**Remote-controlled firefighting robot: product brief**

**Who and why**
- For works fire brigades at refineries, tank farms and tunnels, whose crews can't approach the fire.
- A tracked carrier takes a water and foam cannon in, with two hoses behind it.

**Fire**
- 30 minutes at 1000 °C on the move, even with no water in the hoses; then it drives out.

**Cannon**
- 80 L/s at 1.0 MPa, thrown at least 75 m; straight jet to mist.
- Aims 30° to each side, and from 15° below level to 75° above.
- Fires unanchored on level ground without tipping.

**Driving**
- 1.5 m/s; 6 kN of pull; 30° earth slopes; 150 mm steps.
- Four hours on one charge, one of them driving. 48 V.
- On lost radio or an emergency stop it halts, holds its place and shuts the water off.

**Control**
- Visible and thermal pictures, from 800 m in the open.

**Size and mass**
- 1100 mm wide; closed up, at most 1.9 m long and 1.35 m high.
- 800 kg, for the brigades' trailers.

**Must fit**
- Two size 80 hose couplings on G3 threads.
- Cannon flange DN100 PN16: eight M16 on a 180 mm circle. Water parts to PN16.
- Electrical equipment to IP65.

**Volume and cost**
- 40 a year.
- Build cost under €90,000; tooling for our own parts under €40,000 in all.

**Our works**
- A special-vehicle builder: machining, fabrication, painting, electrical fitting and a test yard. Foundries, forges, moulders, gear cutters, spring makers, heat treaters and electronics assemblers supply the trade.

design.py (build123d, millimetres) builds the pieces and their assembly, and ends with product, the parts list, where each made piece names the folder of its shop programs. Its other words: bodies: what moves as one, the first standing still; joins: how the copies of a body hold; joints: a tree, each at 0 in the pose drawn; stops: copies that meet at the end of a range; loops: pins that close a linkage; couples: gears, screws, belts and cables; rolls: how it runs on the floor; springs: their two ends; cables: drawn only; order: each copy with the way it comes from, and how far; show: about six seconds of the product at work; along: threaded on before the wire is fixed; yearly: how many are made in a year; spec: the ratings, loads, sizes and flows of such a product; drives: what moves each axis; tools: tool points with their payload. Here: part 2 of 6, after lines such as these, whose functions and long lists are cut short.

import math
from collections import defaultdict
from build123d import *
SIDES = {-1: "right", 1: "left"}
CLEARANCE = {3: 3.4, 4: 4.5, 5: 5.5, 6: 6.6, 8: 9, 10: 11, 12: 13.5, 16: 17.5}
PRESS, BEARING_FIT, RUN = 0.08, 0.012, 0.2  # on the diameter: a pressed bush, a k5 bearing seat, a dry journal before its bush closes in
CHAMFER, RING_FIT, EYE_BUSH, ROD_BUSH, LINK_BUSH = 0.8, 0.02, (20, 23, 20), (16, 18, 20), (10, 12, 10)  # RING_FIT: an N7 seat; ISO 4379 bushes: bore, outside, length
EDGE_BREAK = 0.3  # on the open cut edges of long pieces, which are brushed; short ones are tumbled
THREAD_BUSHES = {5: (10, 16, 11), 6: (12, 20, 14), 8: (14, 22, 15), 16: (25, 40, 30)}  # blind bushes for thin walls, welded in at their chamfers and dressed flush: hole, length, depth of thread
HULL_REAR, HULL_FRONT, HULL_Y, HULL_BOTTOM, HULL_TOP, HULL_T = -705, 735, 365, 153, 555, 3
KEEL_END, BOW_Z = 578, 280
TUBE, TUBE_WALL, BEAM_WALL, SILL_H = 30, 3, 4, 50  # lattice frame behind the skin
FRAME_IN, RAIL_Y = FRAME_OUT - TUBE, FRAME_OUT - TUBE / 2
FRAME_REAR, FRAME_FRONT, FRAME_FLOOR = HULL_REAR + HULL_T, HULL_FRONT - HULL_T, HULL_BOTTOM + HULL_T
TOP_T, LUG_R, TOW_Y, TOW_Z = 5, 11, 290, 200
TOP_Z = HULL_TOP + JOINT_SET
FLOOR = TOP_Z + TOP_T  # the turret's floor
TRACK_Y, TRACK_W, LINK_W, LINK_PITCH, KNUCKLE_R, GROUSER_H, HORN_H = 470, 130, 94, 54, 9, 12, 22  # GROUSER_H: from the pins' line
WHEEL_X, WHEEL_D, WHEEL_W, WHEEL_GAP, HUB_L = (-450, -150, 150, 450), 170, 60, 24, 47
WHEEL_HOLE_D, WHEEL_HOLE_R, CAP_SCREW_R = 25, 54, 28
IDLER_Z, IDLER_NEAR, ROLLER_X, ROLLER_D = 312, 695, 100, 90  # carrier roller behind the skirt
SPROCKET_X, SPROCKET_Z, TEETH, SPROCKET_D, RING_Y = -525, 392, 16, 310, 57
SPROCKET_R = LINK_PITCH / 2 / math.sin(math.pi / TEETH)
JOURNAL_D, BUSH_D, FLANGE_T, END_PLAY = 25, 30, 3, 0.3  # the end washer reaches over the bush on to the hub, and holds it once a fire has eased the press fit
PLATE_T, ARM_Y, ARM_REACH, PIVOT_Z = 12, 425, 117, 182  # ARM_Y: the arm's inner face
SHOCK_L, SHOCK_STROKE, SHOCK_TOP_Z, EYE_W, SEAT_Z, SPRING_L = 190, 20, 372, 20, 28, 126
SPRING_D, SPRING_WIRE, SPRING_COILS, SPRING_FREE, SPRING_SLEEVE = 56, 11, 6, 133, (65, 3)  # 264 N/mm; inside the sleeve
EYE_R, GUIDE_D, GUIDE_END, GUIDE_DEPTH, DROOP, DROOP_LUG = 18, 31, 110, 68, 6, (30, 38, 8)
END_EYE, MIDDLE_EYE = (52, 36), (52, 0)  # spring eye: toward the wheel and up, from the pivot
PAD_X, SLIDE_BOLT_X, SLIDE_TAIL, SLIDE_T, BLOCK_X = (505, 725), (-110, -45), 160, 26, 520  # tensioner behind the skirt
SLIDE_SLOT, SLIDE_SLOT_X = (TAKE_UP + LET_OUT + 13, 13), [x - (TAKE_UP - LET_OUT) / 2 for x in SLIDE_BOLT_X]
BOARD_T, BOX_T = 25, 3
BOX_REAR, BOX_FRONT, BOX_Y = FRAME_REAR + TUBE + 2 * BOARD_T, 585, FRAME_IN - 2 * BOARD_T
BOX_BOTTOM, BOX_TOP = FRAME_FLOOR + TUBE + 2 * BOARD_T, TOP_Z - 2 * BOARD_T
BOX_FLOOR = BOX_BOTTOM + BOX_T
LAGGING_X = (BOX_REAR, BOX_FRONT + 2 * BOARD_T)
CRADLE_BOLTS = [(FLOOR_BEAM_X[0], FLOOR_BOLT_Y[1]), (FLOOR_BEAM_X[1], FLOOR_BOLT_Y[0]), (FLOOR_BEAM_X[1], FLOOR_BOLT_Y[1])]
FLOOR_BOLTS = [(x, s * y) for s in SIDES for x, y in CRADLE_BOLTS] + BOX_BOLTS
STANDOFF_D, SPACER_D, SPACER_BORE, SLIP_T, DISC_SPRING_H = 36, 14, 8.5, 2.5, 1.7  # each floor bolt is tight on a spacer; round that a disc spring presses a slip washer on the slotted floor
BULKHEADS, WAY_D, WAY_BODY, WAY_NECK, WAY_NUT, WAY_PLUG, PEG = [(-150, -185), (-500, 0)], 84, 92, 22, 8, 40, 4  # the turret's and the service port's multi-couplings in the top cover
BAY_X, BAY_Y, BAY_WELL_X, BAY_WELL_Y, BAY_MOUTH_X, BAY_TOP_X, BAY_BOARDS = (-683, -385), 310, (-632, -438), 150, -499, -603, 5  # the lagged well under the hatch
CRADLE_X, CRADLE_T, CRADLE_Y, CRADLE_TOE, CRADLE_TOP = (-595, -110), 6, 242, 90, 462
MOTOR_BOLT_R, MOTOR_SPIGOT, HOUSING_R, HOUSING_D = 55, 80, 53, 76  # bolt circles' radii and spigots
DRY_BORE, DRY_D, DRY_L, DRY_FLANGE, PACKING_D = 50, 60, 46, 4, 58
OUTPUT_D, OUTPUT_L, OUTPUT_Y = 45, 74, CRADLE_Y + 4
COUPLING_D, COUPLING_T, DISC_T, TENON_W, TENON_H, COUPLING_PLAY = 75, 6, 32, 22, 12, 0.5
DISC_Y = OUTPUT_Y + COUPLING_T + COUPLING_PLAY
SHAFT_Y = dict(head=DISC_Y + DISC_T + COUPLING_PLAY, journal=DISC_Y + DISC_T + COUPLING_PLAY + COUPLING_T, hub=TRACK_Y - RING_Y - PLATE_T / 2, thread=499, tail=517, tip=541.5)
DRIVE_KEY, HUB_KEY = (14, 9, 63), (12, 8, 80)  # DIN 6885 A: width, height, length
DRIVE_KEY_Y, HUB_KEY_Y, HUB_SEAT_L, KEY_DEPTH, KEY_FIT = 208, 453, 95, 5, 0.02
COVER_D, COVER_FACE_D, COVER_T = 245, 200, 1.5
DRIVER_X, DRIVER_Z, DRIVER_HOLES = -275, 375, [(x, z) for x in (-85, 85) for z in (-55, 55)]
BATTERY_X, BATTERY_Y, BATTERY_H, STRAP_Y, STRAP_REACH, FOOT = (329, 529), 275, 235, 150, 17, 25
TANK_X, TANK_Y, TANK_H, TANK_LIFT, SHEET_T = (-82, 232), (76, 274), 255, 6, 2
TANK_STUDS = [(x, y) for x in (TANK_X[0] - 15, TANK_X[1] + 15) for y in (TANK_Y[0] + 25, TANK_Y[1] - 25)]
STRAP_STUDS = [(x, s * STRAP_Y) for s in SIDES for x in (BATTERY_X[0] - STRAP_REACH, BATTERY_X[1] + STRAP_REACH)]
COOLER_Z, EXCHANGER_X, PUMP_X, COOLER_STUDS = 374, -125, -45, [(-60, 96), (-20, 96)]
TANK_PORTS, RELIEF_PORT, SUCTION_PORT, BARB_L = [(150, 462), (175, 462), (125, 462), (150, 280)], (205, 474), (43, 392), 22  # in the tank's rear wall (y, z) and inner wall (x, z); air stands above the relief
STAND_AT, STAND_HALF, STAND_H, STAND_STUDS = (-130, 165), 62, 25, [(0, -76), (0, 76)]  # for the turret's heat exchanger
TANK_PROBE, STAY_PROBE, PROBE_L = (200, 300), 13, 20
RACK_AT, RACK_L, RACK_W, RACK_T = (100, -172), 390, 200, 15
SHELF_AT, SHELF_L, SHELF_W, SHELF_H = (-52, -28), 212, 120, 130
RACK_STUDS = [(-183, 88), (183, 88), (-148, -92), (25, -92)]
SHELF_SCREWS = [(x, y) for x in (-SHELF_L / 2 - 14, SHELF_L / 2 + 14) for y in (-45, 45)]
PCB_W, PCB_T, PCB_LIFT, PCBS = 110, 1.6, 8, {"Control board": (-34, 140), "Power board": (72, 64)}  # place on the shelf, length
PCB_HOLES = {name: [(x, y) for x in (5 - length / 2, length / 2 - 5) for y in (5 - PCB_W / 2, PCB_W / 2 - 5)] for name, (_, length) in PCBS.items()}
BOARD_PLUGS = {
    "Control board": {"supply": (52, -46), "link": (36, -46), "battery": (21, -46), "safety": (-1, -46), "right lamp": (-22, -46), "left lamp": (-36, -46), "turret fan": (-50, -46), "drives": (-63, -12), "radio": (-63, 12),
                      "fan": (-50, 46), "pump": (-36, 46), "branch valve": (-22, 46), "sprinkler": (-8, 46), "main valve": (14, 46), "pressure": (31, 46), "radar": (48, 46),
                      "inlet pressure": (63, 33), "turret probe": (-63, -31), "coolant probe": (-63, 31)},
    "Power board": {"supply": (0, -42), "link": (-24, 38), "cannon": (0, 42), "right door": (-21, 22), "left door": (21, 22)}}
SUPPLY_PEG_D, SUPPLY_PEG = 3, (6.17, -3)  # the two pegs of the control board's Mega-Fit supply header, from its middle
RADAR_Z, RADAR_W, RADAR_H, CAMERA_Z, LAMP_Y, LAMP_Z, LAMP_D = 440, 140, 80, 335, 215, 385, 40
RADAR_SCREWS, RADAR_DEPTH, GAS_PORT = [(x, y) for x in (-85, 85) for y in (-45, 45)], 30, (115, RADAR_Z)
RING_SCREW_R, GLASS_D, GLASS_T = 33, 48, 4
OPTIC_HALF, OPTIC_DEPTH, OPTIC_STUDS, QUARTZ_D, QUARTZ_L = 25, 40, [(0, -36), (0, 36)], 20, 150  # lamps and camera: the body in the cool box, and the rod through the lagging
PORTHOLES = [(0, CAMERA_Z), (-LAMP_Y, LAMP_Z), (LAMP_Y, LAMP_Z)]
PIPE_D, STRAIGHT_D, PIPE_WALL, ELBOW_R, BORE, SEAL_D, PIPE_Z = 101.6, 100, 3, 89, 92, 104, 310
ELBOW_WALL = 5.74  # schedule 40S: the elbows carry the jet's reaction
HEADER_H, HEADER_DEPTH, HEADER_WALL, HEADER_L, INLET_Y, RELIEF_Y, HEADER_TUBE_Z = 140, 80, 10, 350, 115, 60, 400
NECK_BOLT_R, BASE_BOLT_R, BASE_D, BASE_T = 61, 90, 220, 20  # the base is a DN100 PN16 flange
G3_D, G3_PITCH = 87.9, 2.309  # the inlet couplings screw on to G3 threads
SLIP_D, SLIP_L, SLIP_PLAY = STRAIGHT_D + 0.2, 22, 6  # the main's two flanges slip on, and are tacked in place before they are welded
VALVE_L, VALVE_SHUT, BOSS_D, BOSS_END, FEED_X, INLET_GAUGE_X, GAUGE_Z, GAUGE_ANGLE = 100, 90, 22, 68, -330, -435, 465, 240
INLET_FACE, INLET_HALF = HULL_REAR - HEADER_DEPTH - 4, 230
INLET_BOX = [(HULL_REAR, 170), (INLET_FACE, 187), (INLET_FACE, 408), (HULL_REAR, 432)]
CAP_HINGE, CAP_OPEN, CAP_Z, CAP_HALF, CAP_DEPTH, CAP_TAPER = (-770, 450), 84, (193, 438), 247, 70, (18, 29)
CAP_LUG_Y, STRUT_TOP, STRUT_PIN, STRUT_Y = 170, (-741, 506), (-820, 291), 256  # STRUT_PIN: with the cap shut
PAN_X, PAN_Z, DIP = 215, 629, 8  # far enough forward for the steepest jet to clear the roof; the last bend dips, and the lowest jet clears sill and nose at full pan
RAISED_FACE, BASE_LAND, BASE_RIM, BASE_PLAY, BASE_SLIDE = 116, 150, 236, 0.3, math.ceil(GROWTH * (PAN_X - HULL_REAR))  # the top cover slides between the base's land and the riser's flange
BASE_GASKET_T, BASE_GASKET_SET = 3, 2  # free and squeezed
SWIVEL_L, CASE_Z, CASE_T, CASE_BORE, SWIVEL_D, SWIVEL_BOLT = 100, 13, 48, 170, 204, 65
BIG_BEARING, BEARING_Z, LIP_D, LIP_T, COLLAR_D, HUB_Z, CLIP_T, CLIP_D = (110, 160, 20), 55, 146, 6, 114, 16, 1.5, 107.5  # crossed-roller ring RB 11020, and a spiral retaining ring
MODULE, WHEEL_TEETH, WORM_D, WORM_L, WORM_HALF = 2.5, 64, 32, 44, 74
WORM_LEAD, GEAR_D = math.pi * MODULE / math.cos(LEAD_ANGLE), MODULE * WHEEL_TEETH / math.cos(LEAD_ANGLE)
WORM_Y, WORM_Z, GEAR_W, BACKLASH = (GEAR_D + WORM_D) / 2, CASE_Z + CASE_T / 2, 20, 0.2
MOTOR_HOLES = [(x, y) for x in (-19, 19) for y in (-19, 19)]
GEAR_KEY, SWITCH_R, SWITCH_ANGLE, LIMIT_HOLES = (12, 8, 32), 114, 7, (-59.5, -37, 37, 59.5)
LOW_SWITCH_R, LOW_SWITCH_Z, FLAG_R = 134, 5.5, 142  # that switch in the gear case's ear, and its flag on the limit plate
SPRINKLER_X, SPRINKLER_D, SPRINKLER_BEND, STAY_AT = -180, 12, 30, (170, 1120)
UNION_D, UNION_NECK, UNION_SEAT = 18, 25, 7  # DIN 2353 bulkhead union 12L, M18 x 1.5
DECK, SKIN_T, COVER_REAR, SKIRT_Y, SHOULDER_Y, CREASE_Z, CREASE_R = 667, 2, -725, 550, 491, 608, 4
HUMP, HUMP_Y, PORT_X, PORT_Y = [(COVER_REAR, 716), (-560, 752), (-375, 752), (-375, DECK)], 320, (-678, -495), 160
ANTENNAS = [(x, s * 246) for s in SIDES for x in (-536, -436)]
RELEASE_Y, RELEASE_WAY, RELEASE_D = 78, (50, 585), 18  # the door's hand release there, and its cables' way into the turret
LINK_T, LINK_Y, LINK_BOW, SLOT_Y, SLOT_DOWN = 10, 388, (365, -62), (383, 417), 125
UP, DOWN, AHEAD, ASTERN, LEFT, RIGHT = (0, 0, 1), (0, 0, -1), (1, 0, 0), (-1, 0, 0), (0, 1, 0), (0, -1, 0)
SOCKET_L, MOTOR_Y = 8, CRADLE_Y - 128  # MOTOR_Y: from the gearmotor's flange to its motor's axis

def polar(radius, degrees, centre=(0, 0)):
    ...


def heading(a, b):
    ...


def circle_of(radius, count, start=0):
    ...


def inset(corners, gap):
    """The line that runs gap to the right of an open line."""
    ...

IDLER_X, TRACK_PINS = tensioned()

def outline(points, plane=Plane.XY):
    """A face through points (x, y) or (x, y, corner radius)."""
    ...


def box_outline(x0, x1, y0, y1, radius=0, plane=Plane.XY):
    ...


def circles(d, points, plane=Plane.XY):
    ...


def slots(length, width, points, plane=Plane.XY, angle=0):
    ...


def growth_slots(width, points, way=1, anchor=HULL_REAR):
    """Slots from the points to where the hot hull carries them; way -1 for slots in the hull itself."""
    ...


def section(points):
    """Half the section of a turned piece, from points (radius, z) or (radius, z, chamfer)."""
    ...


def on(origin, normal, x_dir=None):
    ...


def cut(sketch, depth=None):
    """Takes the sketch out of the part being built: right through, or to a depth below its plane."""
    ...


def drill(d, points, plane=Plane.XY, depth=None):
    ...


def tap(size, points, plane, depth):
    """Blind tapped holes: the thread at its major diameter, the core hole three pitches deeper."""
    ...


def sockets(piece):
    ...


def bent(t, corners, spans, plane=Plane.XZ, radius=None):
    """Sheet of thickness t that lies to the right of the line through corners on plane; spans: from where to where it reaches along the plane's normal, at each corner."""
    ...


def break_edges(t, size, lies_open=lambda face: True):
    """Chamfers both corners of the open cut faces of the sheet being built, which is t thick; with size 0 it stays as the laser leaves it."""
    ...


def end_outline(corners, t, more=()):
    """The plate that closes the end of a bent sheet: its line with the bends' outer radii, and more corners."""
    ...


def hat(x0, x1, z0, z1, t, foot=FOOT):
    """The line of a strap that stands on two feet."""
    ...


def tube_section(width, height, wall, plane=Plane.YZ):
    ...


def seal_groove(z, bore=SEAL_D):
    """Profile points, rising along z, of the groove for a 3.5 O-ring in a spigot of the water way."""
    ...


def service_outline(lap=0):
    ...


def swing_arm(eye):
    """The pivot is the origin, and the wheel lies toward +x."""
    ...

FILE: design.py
def make_end_arm():
    return swing_arm(END_EYE)


def make_middle_arm():
    return swing_arm(MIDDLE_EYE)


def make_arm_hub():
    with BuildPart() as hub:
        revolve(section([(BUSH_D / 2, 0, CHAMFER), (22.5, 0, CHAMFER), (22.5, HUB_L - PLATE_T), (20, HUB_L - PLATE_T), (20, HUB_L, CHAMFER), (BUSH_D / 2, HUB_L)]))
    return hub.part


def flanged_bush(bore, d, length, flange_d, flange_t):
    with BuildPart() as bush:
        revolve(section([(bore / 2, -flange_t, 0.5), (flange_d / 2, -flange_t), (flange_d / 2, 0), ((d + PRESS) / 2, 0), ((d + PRESS) / 2, length, 0.5), (bore / 2, length)]))
    return bush.part


def make_pivot_bush():
    return flanged_bush(JOURNAL_D, BUSH_D, HUB_L, 39, FLANGE_T)


def make_dry_bush():
    return flanged_bush(DRY_BORE, DRY_D, DRY_L, 70, DRY_FLANGE)


def double_wheel(d, groove_d):
    """Two rims with a groove for the guide horns between them, dished on both faces."""
    r, rim, half, hub, gap = d / 2, d / 2 - 9, WHEEL_W / 2, HUB_L / 2, WHEEL_GAP / 2
    upper = [(groove_d / 2, gap), (r, gap, 1.5), (r, half, 1.5), (rim, half), (rim - 3, hub), (BUSH_D / 2, hub, CHAMFER)]
    return section([(p[0], -p[1], *p[2:]) for p in reversed(upper)] + upper)


def make_road_wheel():
    with BuildPart() as wheel:
        revolve(double_wheel(WHEEL_D, 76))
        drill(WHEEL_HOLE_D, circle_of(WHEEL_HOLE_R, 8, 22.5))
        tap(5, circle_of(CAP_SCREW_R, 4), Plane.XY.offset(HUB_L / 2), 9)
    return wheel.part


def make_carrier_roller():
    with BuildPart() as roller:
        revolve(double_wheel(ROLLER_D, 42))
    return roller.part


def make_hub_cap():
    with BuildPart() as cap:
        revolve(section([(17.5, 0), (34, 0), (34, 4, CHAMFER), (20.5, 4), (20.5, 11), (12, 15), (0, 15), (0, 11), (12, 11), (17.5, 6)]))
        drill(CLEARANCE[5], circle_of(CAP_SCREW_R, 4))
    return cap.part


def eye_flats(z, z0, z1):
    """The cross hole of a spring's eye at z, and two flats from z0 to z1 on its turned head."""
    for s in SIDES:
        cut(box_outline(-20, 20, z0, z1, plane=Plane.XZ.offset(s * (EYE_W - 0.2) / 2 + (s > 0) * 10)), 10)
    drill(EYE_BUSH[1], [(0, z)], Plane.XZ)


LOWER_SEAT, EYE_END, ROD_D = SEAT_Z + SPRING_L, EYE_R - 1, ROD_BUSH[0] - 0.1
BUFFER_Z = GUIDE_END + SHOCK_STROKE


def make_spring_guide():
    """The upper eye is the origin. Its tube guides the spring outside and the rod's two bushes inside, and its end meets the buffer."""
    seat = SPRING_SLEEVE[0] / 2 - SPRING_SLEEVE[1]
    with BuildPart() as guide:
        revolve(section([(0, -EYE_END), (EYE_R, -EYE_END, 3), (EYE_R, SEAT_Z - 8), (seat, SEAT_Z - 8, 0.5), (seat, SEAT_Z), (GUIDE_D / 2, SEAT_Z), (GUIDE_D / 2, GUIDE_END, CHAMFER), (0, GUIDE_END)]))
        drill(ROD_BUSH[1], [(0, 0)], Plane.XY.offset(GUIDE_END), GUIDE_DEPTH)
        eye_flats(0, -EYE_R, SEAT_Z - 8)
    return guide.part


def make_spring_rod():
    tip = GUIDE_END - GUIDE_DEPTH + SHOCK_STROKE + 4
    with BuildPart() as rod:
        revolve(section([(0, tip + 3.5), (2, tip), (ROD_D / 2, tip, CHAMFER), (ROD_D / 2, LOWER_SEAT), (SPRING_D / 2, LOWER_SEAT), (SPRING_D / 2, LOWER_SEAT + 6, CHAMFER), (EYE_R, LOWER_SEAT + 6), (EYE_R, SHOCK_L + EYE_END, 3), (0, SHOCK_L + EYE_END)]))
        eye_flats(SHOCK_L, LOWER_SEAT + 6, SHOCK_L + EYE_R)
    return rod.part


def round_tube(d, wall, length):
    with BuildPart() as tube:
        revolve(section([(d / 2 - wall, 0), (d / 2, 0), (d / 2, length), (d / 2 - wall, length)]))
    return tube.part


def make_spring_sleeve():
    return round_tube(*SPRING_SLEEVE, SPRING_L)


def make_suspension_spring():
    return round_tube(SPRING_D, SPRING_WIRE, SPRING_L)


def make_tensioner_pad():
    """It reaches up to the spring rail, which takes the idler's moment."""
    with BuildPart() as pad:
        extrude(box_outline(*PAD_X, -32, SHOCK_TOP_Z + TUBE / 2 - IDLER_Z, 6), amount=PLATE_T / 2, both=True)
        drill(12, [(round(IDLER_X) + x, 0) for x in SLIDE_BOLT_X])
    return pad.part


def make_idler_slide():
    with BuildPart() as slide:
        extrude(outline([(-SLIDE_TAIL, -28, 4), (30, -28, 25), (30, 28, 25), (-SLIDE_TAIL, 28, 4)]), amount=SLIDE_T / 2, both=True)
        cut(slots(*SLIDE_SLOT, [(x, 0) for x in SLIDE_SLOT_X]))
        drill(20.2, [(0, 0)])
    return slide.part


def make_jack_block():
    with BuildPart() as block:
        extrude(outline([(-22, -SLIDE_T / 2), (22, -SLIDE_T / 2), (22, 16, 8), (-22, 16, 8)]), amount=PLATE_T / 2, both=True)
        drill(12, [(0, 0)])
    return block.part


def make_sprocket_ring(edge_break=EDGE_BREAK):
    seat, flank = KNUCKLE_R + 0.25, 38
    mouth = [polar(seat, s * (90 + flank), (SPROCKET_R, 0)) for s in SIDES]
    gap = outline([mouth[0], polar(40, -flank, mouth[0]), polar(40, flank, mouth[1]), mouth[1]]) + circles(2 * seat, [(SPROCKET_R, 0)])
    with BuildPart() as ring:
        Cylinder(SPROCKET_D / 2, PLATE_T)
        cut(Sketch([Rot(0, 0, 360 * k / TEETH) * gap.face() for k in range(TEETH)]))
        drill(70.2, [(0, 0)])
        drill(52, circle_of(78, 6))  # behind the cover
        break_edges(PLATE_T, edge_break)
    return ring.part


def make_sprocket_hub():
    length, width = 2 * RING_Y + PLATE_T, HUB_KEY[0]
    with BuildPart() as hub:
        revolve(section([(20, 0, CHAMFER), (35, 0, CHAMFER), (35, PLATE_T), (40, PLATE_T), (40, length - PLATE_T), (35, length - PLATE_T), (35, length, CHAMFER), (29, length), (29, HUB_SEAT_L), (20, HUB_SEAT_L)]))
        cut(box_outline(0, 23.3, -width / 2, width / 2))
    return hub.part


COVER_H = SHAFT_Y["tip"] - TRACK_Y - RING_Y - PLATE_T / 2
COVER_LINE = [(0, COVER_H), (COVER_FACE_D / 2, COVER_H), (COVER_D / 2, 0)]


def make_sprocket_cover():
    with BuildPart() as cover:
        revolve(section(COVER_LINE + inset(COVER_LINE, -COVER_T)[::-1]))
        drill(CLEARANCE[8], [(0, 0)])
    return cover.part


def make_track():
    """A closed chain of investment-cast links; the sprocket takes the knuckles' projecting ends, and the floor the grousers' rims."""
    r, half, middle = KNUCKLE_R, LINK_W / 2, LINK_PITCH / 2
    with BuildPart() as link:
        extrude(box_outline(r + 1.5, LINK_PITCH - r - 1.5, 3, r - 0.02, plane=Plane.XZ), amount=half, both=True)
        extrude(circles(2 * r, [(LINK_PITCH, 0)], Plane.XZ), amount=24, both=True)
        extrude(box_outline(middle, LINK_PITCH - 2, -3, 8, plane=Plane.XZ), amount=22, both=True)
        for s in SIDES:
            extrude(circles(2 * r, [(0, 0)], Plane.XZ.offset(s * 25)), amount=s * (TRACK_W / 2 - 25))
            extrude(box_outline(2, r + 4, 0, 8, plane=Plane.XZ.offset(s * 27)), amount=s * (half - 28))
        extrude(circles(9, [(0, 0)], Plane.XZ), amount=TRACK_W / 2 + 1.5, both=True)
        extrude(box_outline(middle - 14, middle + 14, -34, 34, plane=Plane.XY.offset(4)), amount=-4 - GROUSER_H)
        cut(box_outline(middle - 9, middle + 9, -27, 27, plane=on((0, 0, -GROUSER_H), DOWN)), 8)
        extrude(outline([(middle - 13, 8), (middle + 13, 8), (middle + 7, r + HORN_H), (middle - 7, r + HORN_H)], Plane.XZ), amount=8, both=True)
        drill(10, [(middle, r + 9)], Plane.XZ)
    with BuildPart() as track:
        with Locations(*[Location((a[0], 0, a[1]), (0, -heading(a, b), 0)) for a, b in zip(TRACK_PINS, TRACK_PINS[1:] + TRACK_PINS[:1])]):
            add(link.part)
    return track.part


# ---------------------------------------------------------------- track drive

def keyseat(key, z, radius):
    cut(slots(key[2], key[0] - KEY_FIT, [(0, z)], on((radius + 1, 0, 0), AHEAD), 90), KEY_DEPTH + 1)


def tenon(z, height, turn=0):
    extrude(Rot(0, 0, turn) * (circles(COUPLING_D, [(0, 0)], Plane.XY.offset(z)) & box_outline(-50, 50, -TENON_W / 2, TENON_W / 2, plane=Plane.XY.offset(z))), amount=height)


def make_coupling_hub():
    """In the coupling's pieces and the drive shaft z is the distance from the robot's middle."""
    shank, face = (OUTPUT_D - 0.04) / 2, OUTPUT_Y + COUPLING_T
    with BuildPart() as hub:
        revolve(section([(0, OUTPUT_Y - OUTPUT_L), (shank, OUTPUT_Y - OUTPUT_L, CHAMFER), (shank, OUTPUT_Y), (COUPLING_D / 2, OUTPUT_Y, CHAMFER), (COUPLING_D / 2, face), (0, face)]))
        tenon(face, TENON_H)
        keyseat(DRIVE_KEY, DRIVE_KEY_Y, OUTPUT_D / 2)
    return hub.part


def make_coupling_disc():
    half = (TENON_W + RUN) / 2
    with BuildPart() as disc:
        revolve(section([(0, DISC_Y), (COUPLING_D / 2, DISC_Y, CHAMFER), (COUPLING_D / 2, DISC_Y + DISC_T, CHAMFER), (0, DISC_Y + DISC_T)]))
        cut(box_outline(-50, 50, -half, half, plane=Plane.XY.offset(DISC_Y + TENON_H)), TENON_H)
        cut(box_outline(-half, half, -50, 50, plane=Plane.XY.offset(DISC_Y + DISC_T)), TENON_H)
    return disc.part


def make_drive_shaft():
    """The hull alone carries it, in two dry bushes. M30 x 1.5 for a KM6 nut."""
    y, r = SHAFT_Y, (DRY_BORE - RUN) / 2
    with BuildPart() as shaft:
        revolve(section([(0, y["head"]), (COUPLING_D / 2, y["head"]), (COUPLING_D / 2, y["journal"], CHAMFER), (r, y["journal"]),
                         (r, y["hub"], CHAMFER), (19.96, y["hub"]), (19.96, y["thread"], CHAMFER), (13.5, y["thread"]), (13.5, y["thread"] + 3), (15, y["thread"] + 3), (15, y["tail"], 1.2), (10, y["tail"]), (10, y["tip"]), (0, y["tip"])]))
        tenon(y["head"], -TENON_H, 90)
        tap(8, [(0, 0)], Plane.XY.offset(y["tip"]), 18)
        keyseat(HUB_KEY, HUB_KEY_Y, 20)
    return shaft.part


HOUSING_TAIL, HOUSING_NOSE = SHAFT_Y["journal"] + END_PLAY + DRY_FLANGE - HULL_Y, SHAFT_Y["hub"] - END_PLAY - DRY_FLANGE - HULL_Y
PACKING_Z = (HOUSING_TAIL + DRY_L, HOUSING_NOSE - DRY_L)


def make_bush_housing():
    r, seat = HOUSING_D / 2, DRY_D / 2
    with BuildPart() as housing:
        revolve(section([(seat, HOUSING_TAIL, CHAMFER), (r, HOUSING_TAIL, CHAMFER), (r, 0), (65, 0), (65, 10, CHAMFER), (r, 10), (r, HOUSING_NOSE, CHAMFER), (seat, HOUSING_NOSE, CHAMFER),
                         (seat, PACKING_Z[1]), (PACKING_D / 2, PACKING_Z[1]), (PACKING_D / 2, PACKING_Z[0]), (seat, PACKING_Z[0])]))
        drill(CLEARANCE[8], circle_of(HOUSING_R, 6))
    return housing.part


MOTOR_BOLTS = circle_of(MOTOR_BOLT_R, 8, 22.5)


def cradle(s):
    outer, cheek = CRADLE_Y + CRADLE_T, Plane.XZ
    with BuildPart() as bracket:
        add(bent(CRADLE_T, [(outer, CRADLE_TOP), (outer, BOX_FLOOR), (CRADLE_TOE, BOX_FLOOR)], CRADLE_X, Plane.YZ, 8))
        drill(MOTOR_SPIGOT + 0.2, [(SPROCKET_X, SPROCKET_Z)], cheek)
        drill(CLEARANCE[10], [(SPROCKET_X + x, SPROCKET_Z + z) for x, z in MOTOR_BOLTS], cheek)
        drill(CLEARANCE[6], [(DRIVER_X + x, DRIVER_Z + z) for x, z in DRIVER_HOLES], cheek)
        cut(growth_slots(SPACER_D + 1, CRADLE_BOLTS))
        if s < 0:
            mirror(about=Plane.XZ, mode=Mode.REPLACE)
    return bracket.part


def make_right_cradle():
    return cradle(-1)


def make_left_cradle():
    return cradle(1)


def make_drive_motor():
    """Right-angle planetary reducer, and the water-jacketed servo motor on a 130 flange with brake and encoder along x; the mounting face is z = 0."""
    with BuildPart() as motor:
        extrude(circles(130, [(0, 0)]), amount=-50)
        extrude(box_outline(-62, 62, -62, 62, 10, Plane.XY.offset(-50)), amount=-128)
        for x, length, size, radius in ((62, 40, 130, 8), (102, 175, 124, 18), (277, 55, 116, 30), (332, 35, 90, 40)):
            extrude(box_outline(-size / 2, size / 2, -size / 2, size / 2, radius, on((x, 0, -MOTOR_Y), (1, 0, 0))), amount=length)
        revolve(section([(0, 0), (MOTOR_SPIGOT / 2, 0), (MOTOR_SPIGOT / 2, 3, CHAMFER), (0, 3)]))
        drill(65.2, [(0, 0)], Plane.XY.offset(3), 83)
        drill(10, MOTOR_BOLTS, depth=24)
        sockets("Drive motor")
    return motor.part


def make_drive_output():
    with BuildPart() as hub:
        revolve(section([(OUTPUT_D / 2, -79.9), (32.5, -79.9), (32.5, OUTPUT_Y - CRADLE_Y), (OUTPUT_D / 2, OUTPUT_Y - CRADLE_Y, CHAMFER)]))
        cut(box_outline(0, OUTPUT_D / 2 + 4.3, -DRIVE_KEY[0] / 2, DRIVE_KEY[0] / 2))
    return hub.part


def make_servo_driver():
    with BuildPart() as driver:
        extrude(box_outline(-100, 100, -68, 68, 4), amount=-44)
        drill(6, DRIVER_HOLES, depth=10)
        sockets("Servo driver")
    return driver.part


# ---------------------------------------------------------------- enclosure

def fibre_board(x0, x1, y0, y1, holes=()):
    """A board about its middle plane, with holes (d, points)."""
    with BuildPart() as board:
        extrude(box_outline(x0, x1, y0, y1), amount=BOARD_T / 2, both=True)
        for d, points in holes:
            drill(d, points)
    return board.part


SENSOR_WAYS = [(QUARTZ_D + 12, PORTHOLES), (18, [GAS_PORT])]  # the radar looks through the boards


def make_floor_insulation():
    return fibre_board(BOX_REAR, BOX_FRONT + BOARD_T, -FRAME_IN + 0.5, FRAME_IN - 0.5, [(STANDOFF_D + 1, FLOOR_BOLTS)])


def make_lid_insulation():
    with BuildPart() as board:
        add(fibre_board(*LAGGING_X, -FRAME_IN + 0.5, FRAME_IN - 0.5, [(BASE_D + 2, [(PAN_X, 0)])]))
        cut(growth_slots(WAY_BODY + 2, BULKHEADS))
        cut(growth_slots(30, [(SPRINKLER_X, 0)]))
        cut(service_outline())
    return board.part


def bay_board(well_front):
    with BuildPart() as board:
        add(fibre_board(*BAY_X, -BAY_Y, BAY_Y))
        cut(box_outline(BAY_WELL_X[0], well_front, -BAY_WELL_Y, BAY_WELL_Y))
    return board.part


def make_bay_insulation():
    return bay_board(BAY_WELL_X[1])


def make_bay_foot_insulation():
    """The door's release cables leave through its slit."""
    with BuildPart() as board:
        add(make_bay_insulation())
        cut(box_outline(BAY_WELL_X[1], BAY_X[1], RELEASE_Y - RELEASE_D / 2, RELEASE_Y + RELEASE_D / 2))
    return board.part


def aerial_channels():
    """Open from above: the aerials' leads drop into them as the red cover is lowered."""
    (x0, y), (x1, _) = ANTENNAS[2:]
    for s in SIDES:
        cut(outline([(x0 - 12, 0), (x0 + 12, 0), (x0 + 12, s * (y - 12), 20), (x1 + 12, s * (y - 12)), (x1 + 12, s * (y + 12)), (x0 - 12, s * (y + 12))]))


def make_bay_channel_insulation():
    with BuildPart() as board:
        add(bay_board(BAY_MOUTH_X))
        aerial_channels()
    return board.part


def make_bay_top_insulation():
    with BuildPart() as board:
        add(fibre_board(BAY_TOP_X, BAY_X[1], -BAY_Y, BAY_Y))
        cut(box_outline(BAY_X[0], BAY_MOUTH_X, -PORT_Y + 3, PORT_Y - 3))
        aerial_channels()
    return board.part


def make_service_insulation():
    with BuildPart() as board:
        extrude(service_outline(-1), amount=BOARD_T / 2, both=True)
    return board.part


def make_side_insulation():
    return fibre_board(*LAGGING_X, BOX_BOTTOM, BOX_TOP, [(HOUSING_D + 6, [(SPROCKET_X, SPROCKET_Z)])])


def make_front_insulation():
    return fibre_board(-BOX_Y, BOX_Y, BOX_BOTTOM, BOX_TOP, SENSOR_WAYS)


def make_nose_insulation():
    return fibre_board(-FRAME_IN + 0.5, FRAME_IN - 0.5, BOW_Z, BOX_TOP, SENSOR_WAYS)


def make_rear_insulation():
    return fibre_board(-FRAME_IN + 0.5, FRAME_IN - 0.5, FRAME_FLOOR + TUBE, TOP_Z, [(142, [(0, PIPE_Z)])])


BOX_RIM = BOX_TOP - SHEET_T
BOX_LINE = [(BOX_Y, BOX_RIM), (BOX_Y, BOX_BOTTOM), (-BOX_Y, BOX_BOTTOM), (-BOX_Y, BOX_RIM)]

SHORT_STUDS, LONG_STUDS = TANK_STUDS + STRAP_STUDS, [(RACK_AT[0] + x, RACK_AT[1] + y) for x, y in RACK_STUDS]
FRONT_STUDS = [(y, RADAR_Z + z) for y, z in RADAR_SCREWS] + [(y + dy, z + dz) for y, z in PORTHOLES for dy, dz in OPTIC_STUDS]


def make_inner_tub():
    with BuildPart() as tub:
        add(bent(BOX_T, BOX_LINE, (BOX_REAR + BOX_T, BOX_FRONT - BOX_T), Plane.YZ))
        drill(COUPLING_D + 15, [(SPROCKET_X, SPROCKET_Z)], Plane.XZ)
        cut(growth_slots(SPACER_D + 1, FLOOR_BOLTS))
        drill(6, SHORT_STUDS + LONG_STUDS)
    return tub.part


def make_tub_rear():
    with BuildPart() as wall:
        extrude(end_outline(BOX_LINE, BOX_T), amount=BOX_T / 2, both=True)
        drill(SEAL_D + 1, [(0, PIPE_Z)])
        drill(CLEARANCE[8], [polar(NECK_BOLT_R, 60 * k, (0, PIPE_Z)) for k in range(6)])
    return wall.part


def make_tub_front():
    with BuildPart() as wall:
        extrude(end_outline(BOX_LINE, BOX_T), amount=BOX_T / 2, both=True)
        for d, points in SENSOR_WAYS:
            drill(d, points)
        cut(box_outline(-RADAR_W / 2, RADAR_W / 2, RADAR_Z - RADAR_H / 2, RADAR_Z + RADAR_H / 2, 3))
        drill(6, FRONT_STUDS)
    return wall.part


def make_tub_lid():
    """Each multi-coupling comes up through the wide end of its keyhole, and stands on the narrow one."""
    with BuildPart() as lid:
        extrude(box_outline(BOX_REAR + 0.5, BOX_FRONT - 0.5, -BOX_Y + 0.5, BOX_Y - 0.5, 3), amount=SHEET_T)
        drill(BASE_D + 2, [(PAN_X, 0)])
        cut(growth_slots(WAY_BODY - 14, BULKHEADS))
        drill(WAY_BODY + 4, [(x - 50, y) for x, y in BULKHEADS])
        cut(growth_slots(UNION_D, [(SPRINKLER_X, 0)]))
        cut(service_outline())
    return lid.part


def floor_spacer(floor):
    """It stands on a ceramic standoff, and reaches through a floor of this thickness."""
    top = floor + SLIP_T + DISC_SPRING_H
    return turned_part([(SPACER_BORE / 2, 0), (SPACER_D / 2, 0, 0.5), (SPACER_D / 2, top, 0.5), (SPACER_BORE / 2, top)])


def make_tub_spacer():
    return floor_spacer(BOX_T)


def make_cradle_spacer():
    return floor_spacer(BOX_T + CRADLE_T)


def make_battery_strap():
    """It stands on its stud at the origin, and hooks over the battery toward +x."""
    back, top = STRAP_REACH - SHEET_T - 0.2, BATTERY_H + SHEET_T
    with BuildPart() as strap:
        add(bent(SHEET_T, [(back - FOOT, SHEET_T), (back, SHEET_T), (back, top), (back + 50, top)], (-25, 25)))
        drill(CLEARANCE[6], [(0, 0)])
    return strap.part


def make_battery_pad():
    with BuildPart() as pad:
        extrude(box_outline(BATTERY_X[0] + 40, BATTERY_X[1] - 40, 40, BATTERY_H - 40, 10), amount=(BOX_Y - BOX_T - BATTERY_Y) / 2, both=True)
    return pad.part


def make_tank_hood():
    with BuildPart() as hood:
        add(bent(SHEET_T, hat(*TANK_X, 0, TANK_H, SHEET_T), (-TANK_Y[1], -TANK_Y[0])))
        drill(CLEARANCE[6], TANK_STUDS)
        drill(14.2, [(y, z - BOX_FLOOR) for y, z in (*TANK_PORTS, RELIEF_PORT)], Plane.YZ.offset(TANK_X[0] + SHEET_T), SHEET_T)
        drill(THREAD_BUSHES[6][0], [(TANK_PROBE[0], TANK_PROBE[1] - BOX_FLOOR)], Plane.YZ.offset(TANK_X[0] + SHEET_T), SHEET_T)
    return hood.part


def make_tank_trough():
    top = TANK_H - SHEET_T
    with BuildPart() as trough:
        add(bent(SHEET_T, [(TANK_Y[1] - SHEET_T, TANK_LIFT), (TANK_Y[0], TANK_LIFT), (TANK_Y[0], top)], (TANK_X[0] + SHEET_T, TANK_X[1] - SHEET_T), Plane.YZ))
        for x in (TANK_X[0] + SHEET_T, TANK_X[1] - SHEET_T - 2):  # room for the hood's bends
            cut(box_outline(x, x + 2, top - 2, top, plane=Plane.XZ))
        drill(14.2, [(SUCTION_PORT[0], SUCTION_PORT[1] - BOX_FLOOR)], Plane.XZ.offset(-TANK_Y[0]), SHEET_T)
    return trough.part


def make_tank_wall():
    x0, x1, top = TANK_X[0] + SHEET_T, TANK_X[1] - SHEET_T, TANK_H - SHEET_T
    with BuildPart() as wall:
        extrude(outline([(x0, TANK_LIFT), (x1, TANK_LIFT), (x1, top, SHEET_T), (x0, top, SHEET_T)]), amount=SHEET_T / 2, both=True)
    return wall.part


COOLER_SCREWS = {"Heat exchanger": [(EXCHANGER_X, y) for y in (-40, 40)], "Coolant pump": [(PUMP_X, y) for y in (-20, 20)]}


def make_cooler_bracket():
    top = BOX_FLOOR + TANK_H + SHEET_T
    with BuildPart() as bracket:
        add(bent(SHEET_T, [(-60, COOLER_Z), (TANK_Y[0] - 5, COOLER_Z), (TANK_Y[0] - 5, top), (TANK_Y[0] + 35, top)], (EXCHANGER_X - 30, PUMP_X + 40), Plane.YZ))
        drill(CLEARANCE[6], COOLER_STUDS)
        drill(CLEARANCE[5], sum(COOLER_SCREWS.values(), []))
    return bracket.part


def make_cooler_stand():
    with BuildPart() as stand:
        add(bent(SHEET_T, hat(-STAND_HALF, STAND_HALF, 0, STAND_H, SHEET_T), (-30, 30), Plane.YZ))
        drill(CLEARANCE[6], STAND_STUDS)
        drill(CLEARANCE[5], [(x - EXCHANGER_X, y) for x, y in COOLER_SCREWS["Heat exchanger"]])
    return stand.part


def make_board_shelf():
    with BuildPart() as shelf:
        add(bent(SHEET_T, hat(-SHELF_L / 2, SHELF_L / 2, 0, SHELF_H, SHEET_T), (-SHELF_W / 2, SHELF_W / 2)))
        drill(CLEARANCE[5], SHELF_SCREWS)
        drill(4.2, [(middle + x, y) for name, (middle, _) in PCBS.items() for x, y in PCB_HOLES[name]])
    return shelf.part


def circuit_board(name):
    with BuildPart() as board:
        extrude(box_outline(-PCBS[name][1] / 2, PCBS[name][1] / 2, -PCB_W / 2, PCB_W / 2), amount=PCB_T)
        drill(3.2, PCB_HOLES[name])
    return board.part


def make_control_board():
    x, y = BOARD_PLUGS["Control board"]["supply"]
    with BuildPart() as board:
        add(circuit_board("Control board"))
        drill(SUPPLY_PEG_D, [(x + s * SUPPLY_PEG[0], y + SUPPLY_PEG[1]) for s in SIDES])
    return board.part


def make_power_board():
    return circuit_board("Power board")


def make_window_ring():
    with BuildPart() as ring:
        revolve(section([(GLASS_D / 2 + 0.2, 0), (40, 0), (40, 8, 1.5), (16, 8, 1.5), (16, GLASS_T), (GLASS_D / 2 + 0.2, GLASS_T)]))
        drill(CLEARANCE[5], circle_of(RING_SCREW_R, 3, -90))
    return ring.part


def make_radar_frame():
    with BuildPart() as frame:
        extrude(box_outline(-96, 96, -56, 56, 8), amount=3)
        cut(box_outline(-RADAR_W / 2 + 4, RADAR_W / 2 - 4, -RADAR_H / 2 + 4, RADAR_H / 2 - 4, 5))
        drill(CLEARANCE[5], RADAR_SCREWS)
    return frame.part


# ---------------------------------------------------------------- water way

def make_header():
    """Box tube along x; the inlets enter its -y wall and the neck leaves its +y wall."""
    with BuildPart() as header:
        extrude(tube_section(HEADER_DEPTH, HEADER_H, HEADER_WALL), amount=HEADER_L / 2, both=True)
        drill(82, [(s * INLET_Y, 0) for s in SIDES], Plane.XZ.offset(HEADER_DEPTH / 2), HEADER_WALL)
        drill(PIPE_D, [(0, 0)], on((0, HEADER_DEPTH / 2, 0), (0, 1, 0)), HEADER_WALL)
        drill(16, [(0, 0), (-RELIEF_Y, 0)], on((0, 0, -HEADER_H / 2), DOWN), HEADER_WALL)  # the drain, at the water way's lowest point, and the relief valve
    return header.part


def make_header_end():
    with BuildPart() as end:
        extrude(box_outline(-HEADER_DEPTH / 2, HEADER_DEPTH / 2, -HEADER_H / 2, HEADER_H / 2, HEADER_WALL + 1), amount=HEADER_WALL)
    return end.part


def make_inlet_nipple():
    with BuildPart() as nipple:
        revolve(section([(36, -HEADER_WALL), (40.9, -HEADER_WALL, CHAMFER), (40.9, 0), (45, 0), (45, 6), (41.5, 6), (41.5, 11), (G3_D / 2, 11), (G3_D / 2, 28, 1.8), (36, 28)]))
    return nipple.part


NECK_L = BOX_REAR - HULL_REAR


def make_header_neck():
    with BuildPart() as neck:
        revolve(section([(BORE / 2, -HEADER_WALL), (50.7, -HEADER_WALL, CHAMFER), (50.7, 0), (55, 0), (55, NECK_L - 26), (70, NECK_L - 26), (70, NECK_L, CHAMFER), (SEAL_D / 2, NECK_L, 1.5), (SEAL_D / 2, NECK_L - 16), (BORE / 2, NECK_L - 16)]))
        tap(8, circle_of(NECK_BOLT_R, 6), Plane.XY.offset(NECK_L), 17)
    return neck.part


def make_pipe_flange():
    with BuildPart() as flange:
        revolve(section([(BORE / 2, -18), ((SEAL_D - 0.2) / 2, -18, 1), *seal_groove(-11), ((SEAL_D - 0.2) / 2, 0), (70, 0), (70, 14, CHAMFER), (54, 14), (54, 4 + SLIP_L), (SLIP_D / 2, 4 + SLIP_L, CHAMFER), (SLIP_D / 2, 4), (BORE / 2, 4)]))
        drill(CLEARANCE[8], circle_of(NECK_BOLT_R, 6))
    return flange.part


MAIN_X = (BOX_REAR + BOX_T + 4 + SLIP_PLAY, PAN_X - ELBOW_R - VALVE_L)
RISER_Z = (PIPE_Z + ELBOW_R, TOP_Z - BASE_T - SLIP_PLAY)


def tapped_pipe(start, end, *bosses):
    with BuildPart() as pipe:
        add(round_tube(STRAIGHT_D, PIPE_WALL, end - start))
        drill(BOSS_D, [(0, boss - start) for boss in bosses], on((STRAIGHT_D / 2, 0, 0), AHEAD), 10)
    return pipe.part


def make_main_pipe():
    return tapped_pipe(*MAIN_X, FEED_X, INLET_GAUGE_X)


def make_riser_pipe():
    return tapped_pipe(*RISER_Z, GAUGE_Z)


def make_pipe_boss():
    r, foot = BOSS_D / 2 - 0.1, BORE / 2 - BOSS_END
    with BuildPart() as boss:
        revolve(section([(0, foot), (r, foot, CHAMFER), (r, 0, CHAMFER), (0, 0)]))
        drill(12, [(0, 0)])
    return boss.part


def make_cross_pipe():
    return round_tube(STRAIGHT_D, PIPE_WALL, SWIVEL_L)


def make_elbow():
    """It enters at the origin along z and leaves along x."""
    with BuildPart() as elbow:
        revolve(circles(PIPE_D, [(0, 0)]) - circles(PIPE_D - 2 * ELBOW_WALL, [(0, 0)]), Axis((ELBOW_R, 0, 0), (0, 1, 0)), 90)
    return elbow.part


def make_riser_flange():
    with BuildPart() as flange:
        revolve(section([(BORE / 2, -BASE_T), (SLIP_D / 2, -BASE_T), (SLIP_D / 2, -BASE_T - SLIP_L, CHAMFER), (56, -BASE_T - SLIP_L), (56, -BASE_T), (BASE_D / 2, -BASE_T, CHAMFER),
                         (BASE_D / 2, 0, CHAMFER), (SEAL_D / 2, 0, 1.5), (SEAL_D / 2, -16), (BORE / 2, -16)]))
        drill(16, circle_of(BASE_BOLT_R, 8, 22.5))
    return flange.part


def make_inlet_box():
    with BuildPart() as box:
        add(bent(SKIN_T, [(x - 0.7 * (x == HULL_REAR), z) for x, z in INLET_BOX], (-INLET_HALF + SKIN_T, INLET_HALF - SKIN_T)))
        drill(90.2, [(s * INLET_Y, PIPE_Z) for s in SIDES], Plane.YZ)
        drill(40, [(math.dist(*INLET_BOX[:2]) / 2 - SKIN_T, y) for y in (0, RELIEF_Y)], face_of(INLET_BOX, 0).offset(5), 15)  # drain and relief valve discharge at the ground
    return box.part


def make_inlet_box_side():
    with BuildPart() as side:
        extrude(end_outline(INLET_BOX, SKIN_T), amount=SKIN_T / 2, both=True)
    return side.part


CAP_RIM = INLET_FACE - 0.5


def make_hose_cap(edge_break=EDGE_BREAK):
    """A pan with four leaning walls, drawn shut."""
    back, (dz, dy), relief = CAP_RIM - CAP_DEPTH, CAP_TAPER, 4
    wide, narrow = [(-y, y) for y in (CAP_HALF - 2.5, CAP_HALF - dy - relief)]
    tall, short = (CAP_Z[0] + 2.5, CAP_Z[1] - 2.5), (CAP_Z[0] + dz + relief, CAP_Z[1] - dz - relief)
    with BuildPart() as cap:
        add(bent(SKIN_T, [(CAP_RIM, CAP_Z[0]), (back, CAP_Z[0] + dz), (back, CAP_Z[1] - dz), (CAP_RIM, CAP_Z[1])], [wide, narrow, narrow, wide]))
        add(bent(SKIN_T, [(CAP_RIM, -CAP_HALF), (back, dy - CAP_HALF), (back, CAP_HALF - dy), (CAP_RIM, CAP_HALF)], [tall, short, short, tall], Plane.XY))
        lean = math.atan2(dy, CAP_DEPTH)
        for s in SIDES:
            y = CAP_HALF - (CAP_RIM - STRUT_PIN[0]) * dy / CAP_DEPTH
            cut(slots(40.2, 36.2, [(0, 0)], on((STRUT_PIN[0], s * y, STRUT_PIN[1]), (-math.sin(lean), s * math.cos(lean), 0), (0, 0, 1)).offset(1), 90), 4)
        break_edges(SKIN_T, edge_break, lambda face: face.center().X > back + 2 * relief)
    return cap.part


def make_cap_insulation():
    return fibre_board(-CAP_HALF + CAP_TAPER[1] + 6, CAP_HALF - CAP_TAPER[1] - 6, CAP_Z[0] + CAP_TAPER[0] + 6, CAP_Z[1] - CAP_TAPER[0] - 6)


def make_cap_ear():
    """The hinge is the origin; its lower edge lies on the cap's upper wall."""
    wall = [(CAP_RIM - CAP_HINGE[0] - d, CAP_Z[1] - CAP_HINGE[1] - d * CAP_TAPER[0] / CAP_DEPTH) for d in (40, 0)]
    with BuildPart() as ear:
        extrude(outline([*wall, (LUG_R + 1, wall[1][1], LUG_R - 1), (LUG_R + 1, LUG_R + 1, LUG_R), (-22, LUG_R + 1, 15)]), amount=LINK_T / 2, both=True)
        drill(LINK_BUSH[1], [(0, 0)])
    return ear.part


def make_strut_boss():
    with BuildPart() as boss:
        revolve(section([(0, -34), (18, -34, CHAMFER), (18, 0, CHAMFER), (0, 0)]))
        tap(8, [(0, 0)], Plane.XY, 16)
    return boss.part


# ---------------------------------------------------------------- cannon
# Both swivels share their pieces: z runs from the spindle's welded end to the socket's, and the worm lies toward +y.

SWIVEL_BOLTS = [(x, y) for x in (-SWIVEL_BOLT, SWIVEL_BOLT) for y in (-SWIVEL_BOLT, SWIVEL_BOLT)]
CLIP_Z, SOCKET_T, GEAR_KEY_Z = BEARING_Z + BIG_BEARING[2], 9, (HUB_Z + BEARING_Z) / 2
SEAL_BORE_Z, SWIVEL_SEAL_Z, DUST_SEAL_Z = (CLIP_Z + 6, SWIVEL_L - 8), SWIVEL_L - 14.5, HUB_Z - 5.5


def make_cannon_base():
    """Its raised face is bolted hard on the riser's flange, so the water's pressure stays within the pipework."""
    spigot, top, face = (SEAL_D - 0.2) / 2, PAN_Z - FLOOR - BASE_GASKET_SET, -TOP_T - BASE_GASKET_SET
    land = BASE_PLAY - BASE_GASKET_SET
    with BuildPart() as base:
        revolve(section([(BORE / 2, face - 15), (spigot, face - 15, 1), *seal_groove(face - 8), (spigot, face), (RAISED_FACE / 2, face, 0.5), (RAISED_FACE / 2, land), (BASE_LAND / 2, land), (BASE_LAND / 2, 0),
                         (BASE_RIM / 2, 0, CHAMFER), (BASE_RIM / 2, BASE_T, CHAMFER), (62, BASE_T), (PIPE_D / 2, top - 8), (PIPE_D / 2, top), (BORE / 2, top)]))
        drill(CLEARANCE[16], circle_of(BASE_BOLT_R, 8, 22.5))
    return base.part


def make_base_gasket():
    """Closed-cell silicone sponge: it shuts the top cover's slots against the sprinkler's water, and lets the cover slide."""
    with BuildPart() as gasket:
        extrude(circles(BASE_RIM, [(0, 0)]), amount=BASE_GASKET_T)
        drill(BASE_LAND + 1, [(0, 0)])
        drill(CLEARANCE[16], circle_of(BASE_BOLT_R, 8, 22.5))
    return gasket.part


def make_spindle():
    """From the weld on: the gear case's O-ring, the worm wheel's key, the bearing's seat, the retaining ring's groove and the water's O-ring."""
    collar, seat, land, end = (COLLAR_D - 0.2) / 2, (BIG_BEARING[0] + BEARING_FIT) / 2, (SEAL_D - 0.2) / 2, SEAL_BORE_Z[1] - 1
    with BuildPart() as spindle:
        revolve(section([(BORE / 2, 0), (PIPE_D / 2, 0), (PIPE_D / 2, 4), (collar, 4), *seal_groove(DUST_SEAL_Z, COLLAR_D), (collar, HUB_Z, 0.5), (seat, HUB_Z), (seat, CLIP_Z), (CLIP_D / 2, CLIP_Z), (CLIP_D / 2, CLIP_Z + CLIP_T + 0.1),
                         (seat, CLIP_Z + CLIP_T + 0.1), (seat, CLIP_Z + 5.5, 0.5), (land, CLIP_Z + 5.5), *seal_groove(SWIVEL_SEAL_Z), (land, end, 1), (BORE / 2, end)]))
        keyseat(GEAR_KEY, GEAR_KEY_Z, BIG_BEARING[0] / 2)
    return spindle.part


def make_swivel_cover():
    spigot, face = CASE_BORE / 2 - 0.03, HUB_Z - 0.5
    with BuildPart() as cover:
        revolve(section([(COLLAR_D / 2, 5, 1), (SWIVEL_D / 2, 5, CHAMFER), (SWIVEL_D / 2, CASE_Z), (spigot, CASE_Z), (spigot, face, 0.5), (COLLAR_D / 2, face)]))
        drill(8, SWIVEL_BOLTS)
    return cover.part


def make_swivel_socket():
    """It clamps the bearing's outer ring on to the gear case's lip."""
    seat, spigot, top, (mouth, floor) = (BIG_BEARING[1] - RING_FIT) / 2, CASE_BORE / 2 - 0.03, CASE_Z + CASE_T, SEAL_BORE_Z
    with BuildPart() as socket:
        revolve(section([(seat, BEARING_Z + 0.5, 0.5), (spigot, BEARING_Z + 0.5, 0.5), (spigot, top), (SWIVEL_D / 2, top), (SWIVEL_D / 2, top + SOCKET_T, CHAMFER), (CASE_BORE / 2, top + SOCKET_T),
                         (CASE_BORE / 2, floor, 8), (58, floor), (58, SWIVEL_L - 4), (PIPE_D / 2, SWIVEL_L - 4), (PIPE_D / 2, SWIVEL_L), (BORE / 2, SWIVEL_L), (BORE / 2, floor), (SEAL_D / 2, floor),
                         (SEAL_D / 2, mouth, 1), (LIP_D / 2, mouth), (LIP_D / 2, CLIP_Z), (seat, CLIP_Z)]))
        drill(CLEARANCE[8], SWIVEL_BOLTS)
    return socket.part


SWITCHES = [polar(SWITCH_R, -90 + s * SWITCH_ANGLE) for s in SIDES]
LOW_SWITCH = (0, -LOW_SWITCH_R)


def make_gear_case():
    """It is packed with grease. Its worm bore takes a 6203 bearing at each end; the ear takes two M12 x 1 proximity switches, and on the tilt swivel the low-tilt switch."""
    r = SWIVEL_D / 2
    with BuildPart() as case:
        with BuildSketch(Plane.XY.offset(CASE_Z)):
            Circle(r)
            add(box_outline(-WORM_HALF, WORM_HALF, 0, WORM_Y + 25, 4))
            add(box_outline(-28, 28, -LOW_SWITCH_R - 12, 0, 10))
            for s in SIDES:
                add(outline([(s * WORM_HALF, r), (s * WORM_HALF, 58, 11), (s * (WORM_HALF + 36), 22), (s * (WORM_HALF + 36), r)]), mode=Mode.SUBTRACT)
        extrude(amount=CASE_T)
        fillet([e for e in case.edges().filter_by(Axis.Z) if abs(math.hypot(e.center().X, e.center().Y) - r) < 0.1 and abs(e.center().Y) > 20], 11)
        drill(LIP_D, [(0, 0)])
        drill(CASE_BORE, [(0, 0)], Plane.XY.offset(CASE_Z + CASE_T), CASE_Z + CASE_T - BEARING_Z)
        drill(CASE_BORE, [(0, 0)], Plane.XY.offset(BEARING_Z - LIP_T), CASE_T)
        drill(6, [(0, 0)], on((0, WORM_Y + 25, WORM_Z), LEFT), 10)
        drill(CLEARANCE[8], SWIVEL_BOLTS)
        drill(12, [*SWITCHES, LOW_SWITCH])
        drill(40 - RING_FIT, [(WORM_Y, WORM_Z)], Plane.YZ)
        for s in SIDES:
            tap(4, MOTOR_HOLES, on((s * WORM_HALF, WORM_Y, WORM_Z), (s, 0, 0)), 9)
    return case.part


WORM_ROOT, WORM_TIP = WORM_D / 2 - 1.25 * MODULE, WORM_D / 2 + MODULE
WORM_FLOOR = WORM_LEAD / 2 - 2.5 * MODULE * math.tan(math.radians(20))  # the groove's width at its root
WORM_SEAT, WORM_TAIL, WORM_PIN = WORM_HALF - 15, -108, -98
WORM_SLOT_W, WORM_SLOT_DEPTH = 5.1, 8  # a sliding fit on the motor's 5 tang


def wheel_flank(r, z, s):
    """The angle from a tooth's middle to its flank s, at radius r and z off the middle plane: what the worm's groove leaves as it rolls by."""
    reaches = []
    for roll in (k / 1000 for k in range(-300, 301)):
        depth = WORM_Y - r * math.cos(roll)
        if (radius := math.hypot(depth, z)) < WORM_TIP + 0.3 * MODULE:
            groove = (WORM_FLOOR - BACKLASH) / 2 + (radius - WORM_ROOT) * math.tan(math.radians(20)) + s * WORM_LEAD * math.atan2(z, depth) / math.tau
            reaches.append(s * roll + (groove - s * r * math.sin(roll)) / (GEAR_D / 2))
    return s * math.degrees(min(reaches))


def wheel_section(z):
    root, tip = (WORM_Y - math.sqrt(radius ** 2 - z ** 2) for radius in (WORM_TIP + MODULE / 4, WORM_ROOT + MODULE / 4))
    tip = min(tip, GEAR_D / 2 + 1.5 * MODULE)
    flanks = [[(r, wheel_flank(r, z, s)) for r in (root, (root + tip) / 2, tip)] for s in SIDES]
    with BuildSketch() as teeth:
        with BuildLine():
            for a in (360 * k / WHEEL_TEETH for k in range(WHEEL_TEETH)):
                rising, falling = ([polar(r, a + turn) for r, turn in flank] for flank in flanks)
                ThreePointArc(*rising)
                Line(rising[-1], falling[-1])
                ThreePointArc(*falling[::-1])
                Line(falling[0], polar(root, a + 360 / WHEEL_TEETH + flanks[0][0][1]))
        make_face()
    return Pos(0, 0, WORM_Z + z) * teeth.face()


def make_worm_wheel():
    """Throated, so that its teeth wrap round the worm and bear along a line."""
    with BuildPart() as wheel:
        loft([wheel_section(k * GEAR_W / 4) for k in range(-2, 3)], ruled=True)
        extrude(circles(124, [(0, 0)], Plane.XY.offset(HUB_Z)), amount=BEARING_Z - HUB_Z)
        drill(BIG_BEARING[0] + 0.1, [(0, 0)])
        cut(box_outline(0, BIG_BEARING[0] / 2 + 3.3, -GEAR_KEY[0] / 2, GEAR_KEY[0] / 2))
    return wheel.part


def make_worm():
    """Single start, right-handed. The motor's tang enters the slot at +z, and the handwheel is pinned on at -z."""
    flare, seat = (WORM_TIP + 0.5 - WORM_ROOT) * math.tan(math.radians(20)), (17 + BEARING_FIT) / 2
    groove = outline([(WORM_ROOT, -WORM_FLOOR / 2), (WORM_TIP + 0.5, -WORM_FLOOR / 2 - flare), (WORM_TIP + 0.5, WORM_FLOOR / 2 + flare), (WORM_ROOT, WORM_FLOOR / 2)], Plane.XZ)
    turn = Solid.sweep(groove.face(), Wire([Edge.make_helix(WORM_LEAD, WORM_LEAD, WORM_D / 2)]), is_frenet=True)
    with BuildPart() as worm:
        revolve(section([(0, WORM_TAIL + 3.5), (2, WORM_TAIL), (6, WORM_TAIL, 0.5), (6, -WORM_SEAT - 12), (seat, -WORM_SEAT - 12, 0.5), (seat, -WORM_SEAT), (11, -WORM_SEAT), (11, -WORM_L / 2), (WORM_TIP, -WORM_L / 2), (WORM_TIP, WORM_L / 2),
                         (11, WORM_L / 2), (11, WORM_SEAT), (seat, WORM_SEAT), (seat, WORM_SEAT + 12, 0.5), (0, WORM_SEAT + 12)]))
        for k in range(-4, 4):
            add(Pos(0, 0, k * WORM_LEAD) * turn, mode=Mode.SUBTRACT)
        cut(box_outline(-10, 10, -WORM_SLOT_W / 2, WORM_SLOT_W / 2, plane=Plane.XY.offset(WORM_SEAT + 12)), WORM_SLOT_DEPTH)
        drill(4, [(0, WORM_PIN)], Plane.XZ)
    return worm.part
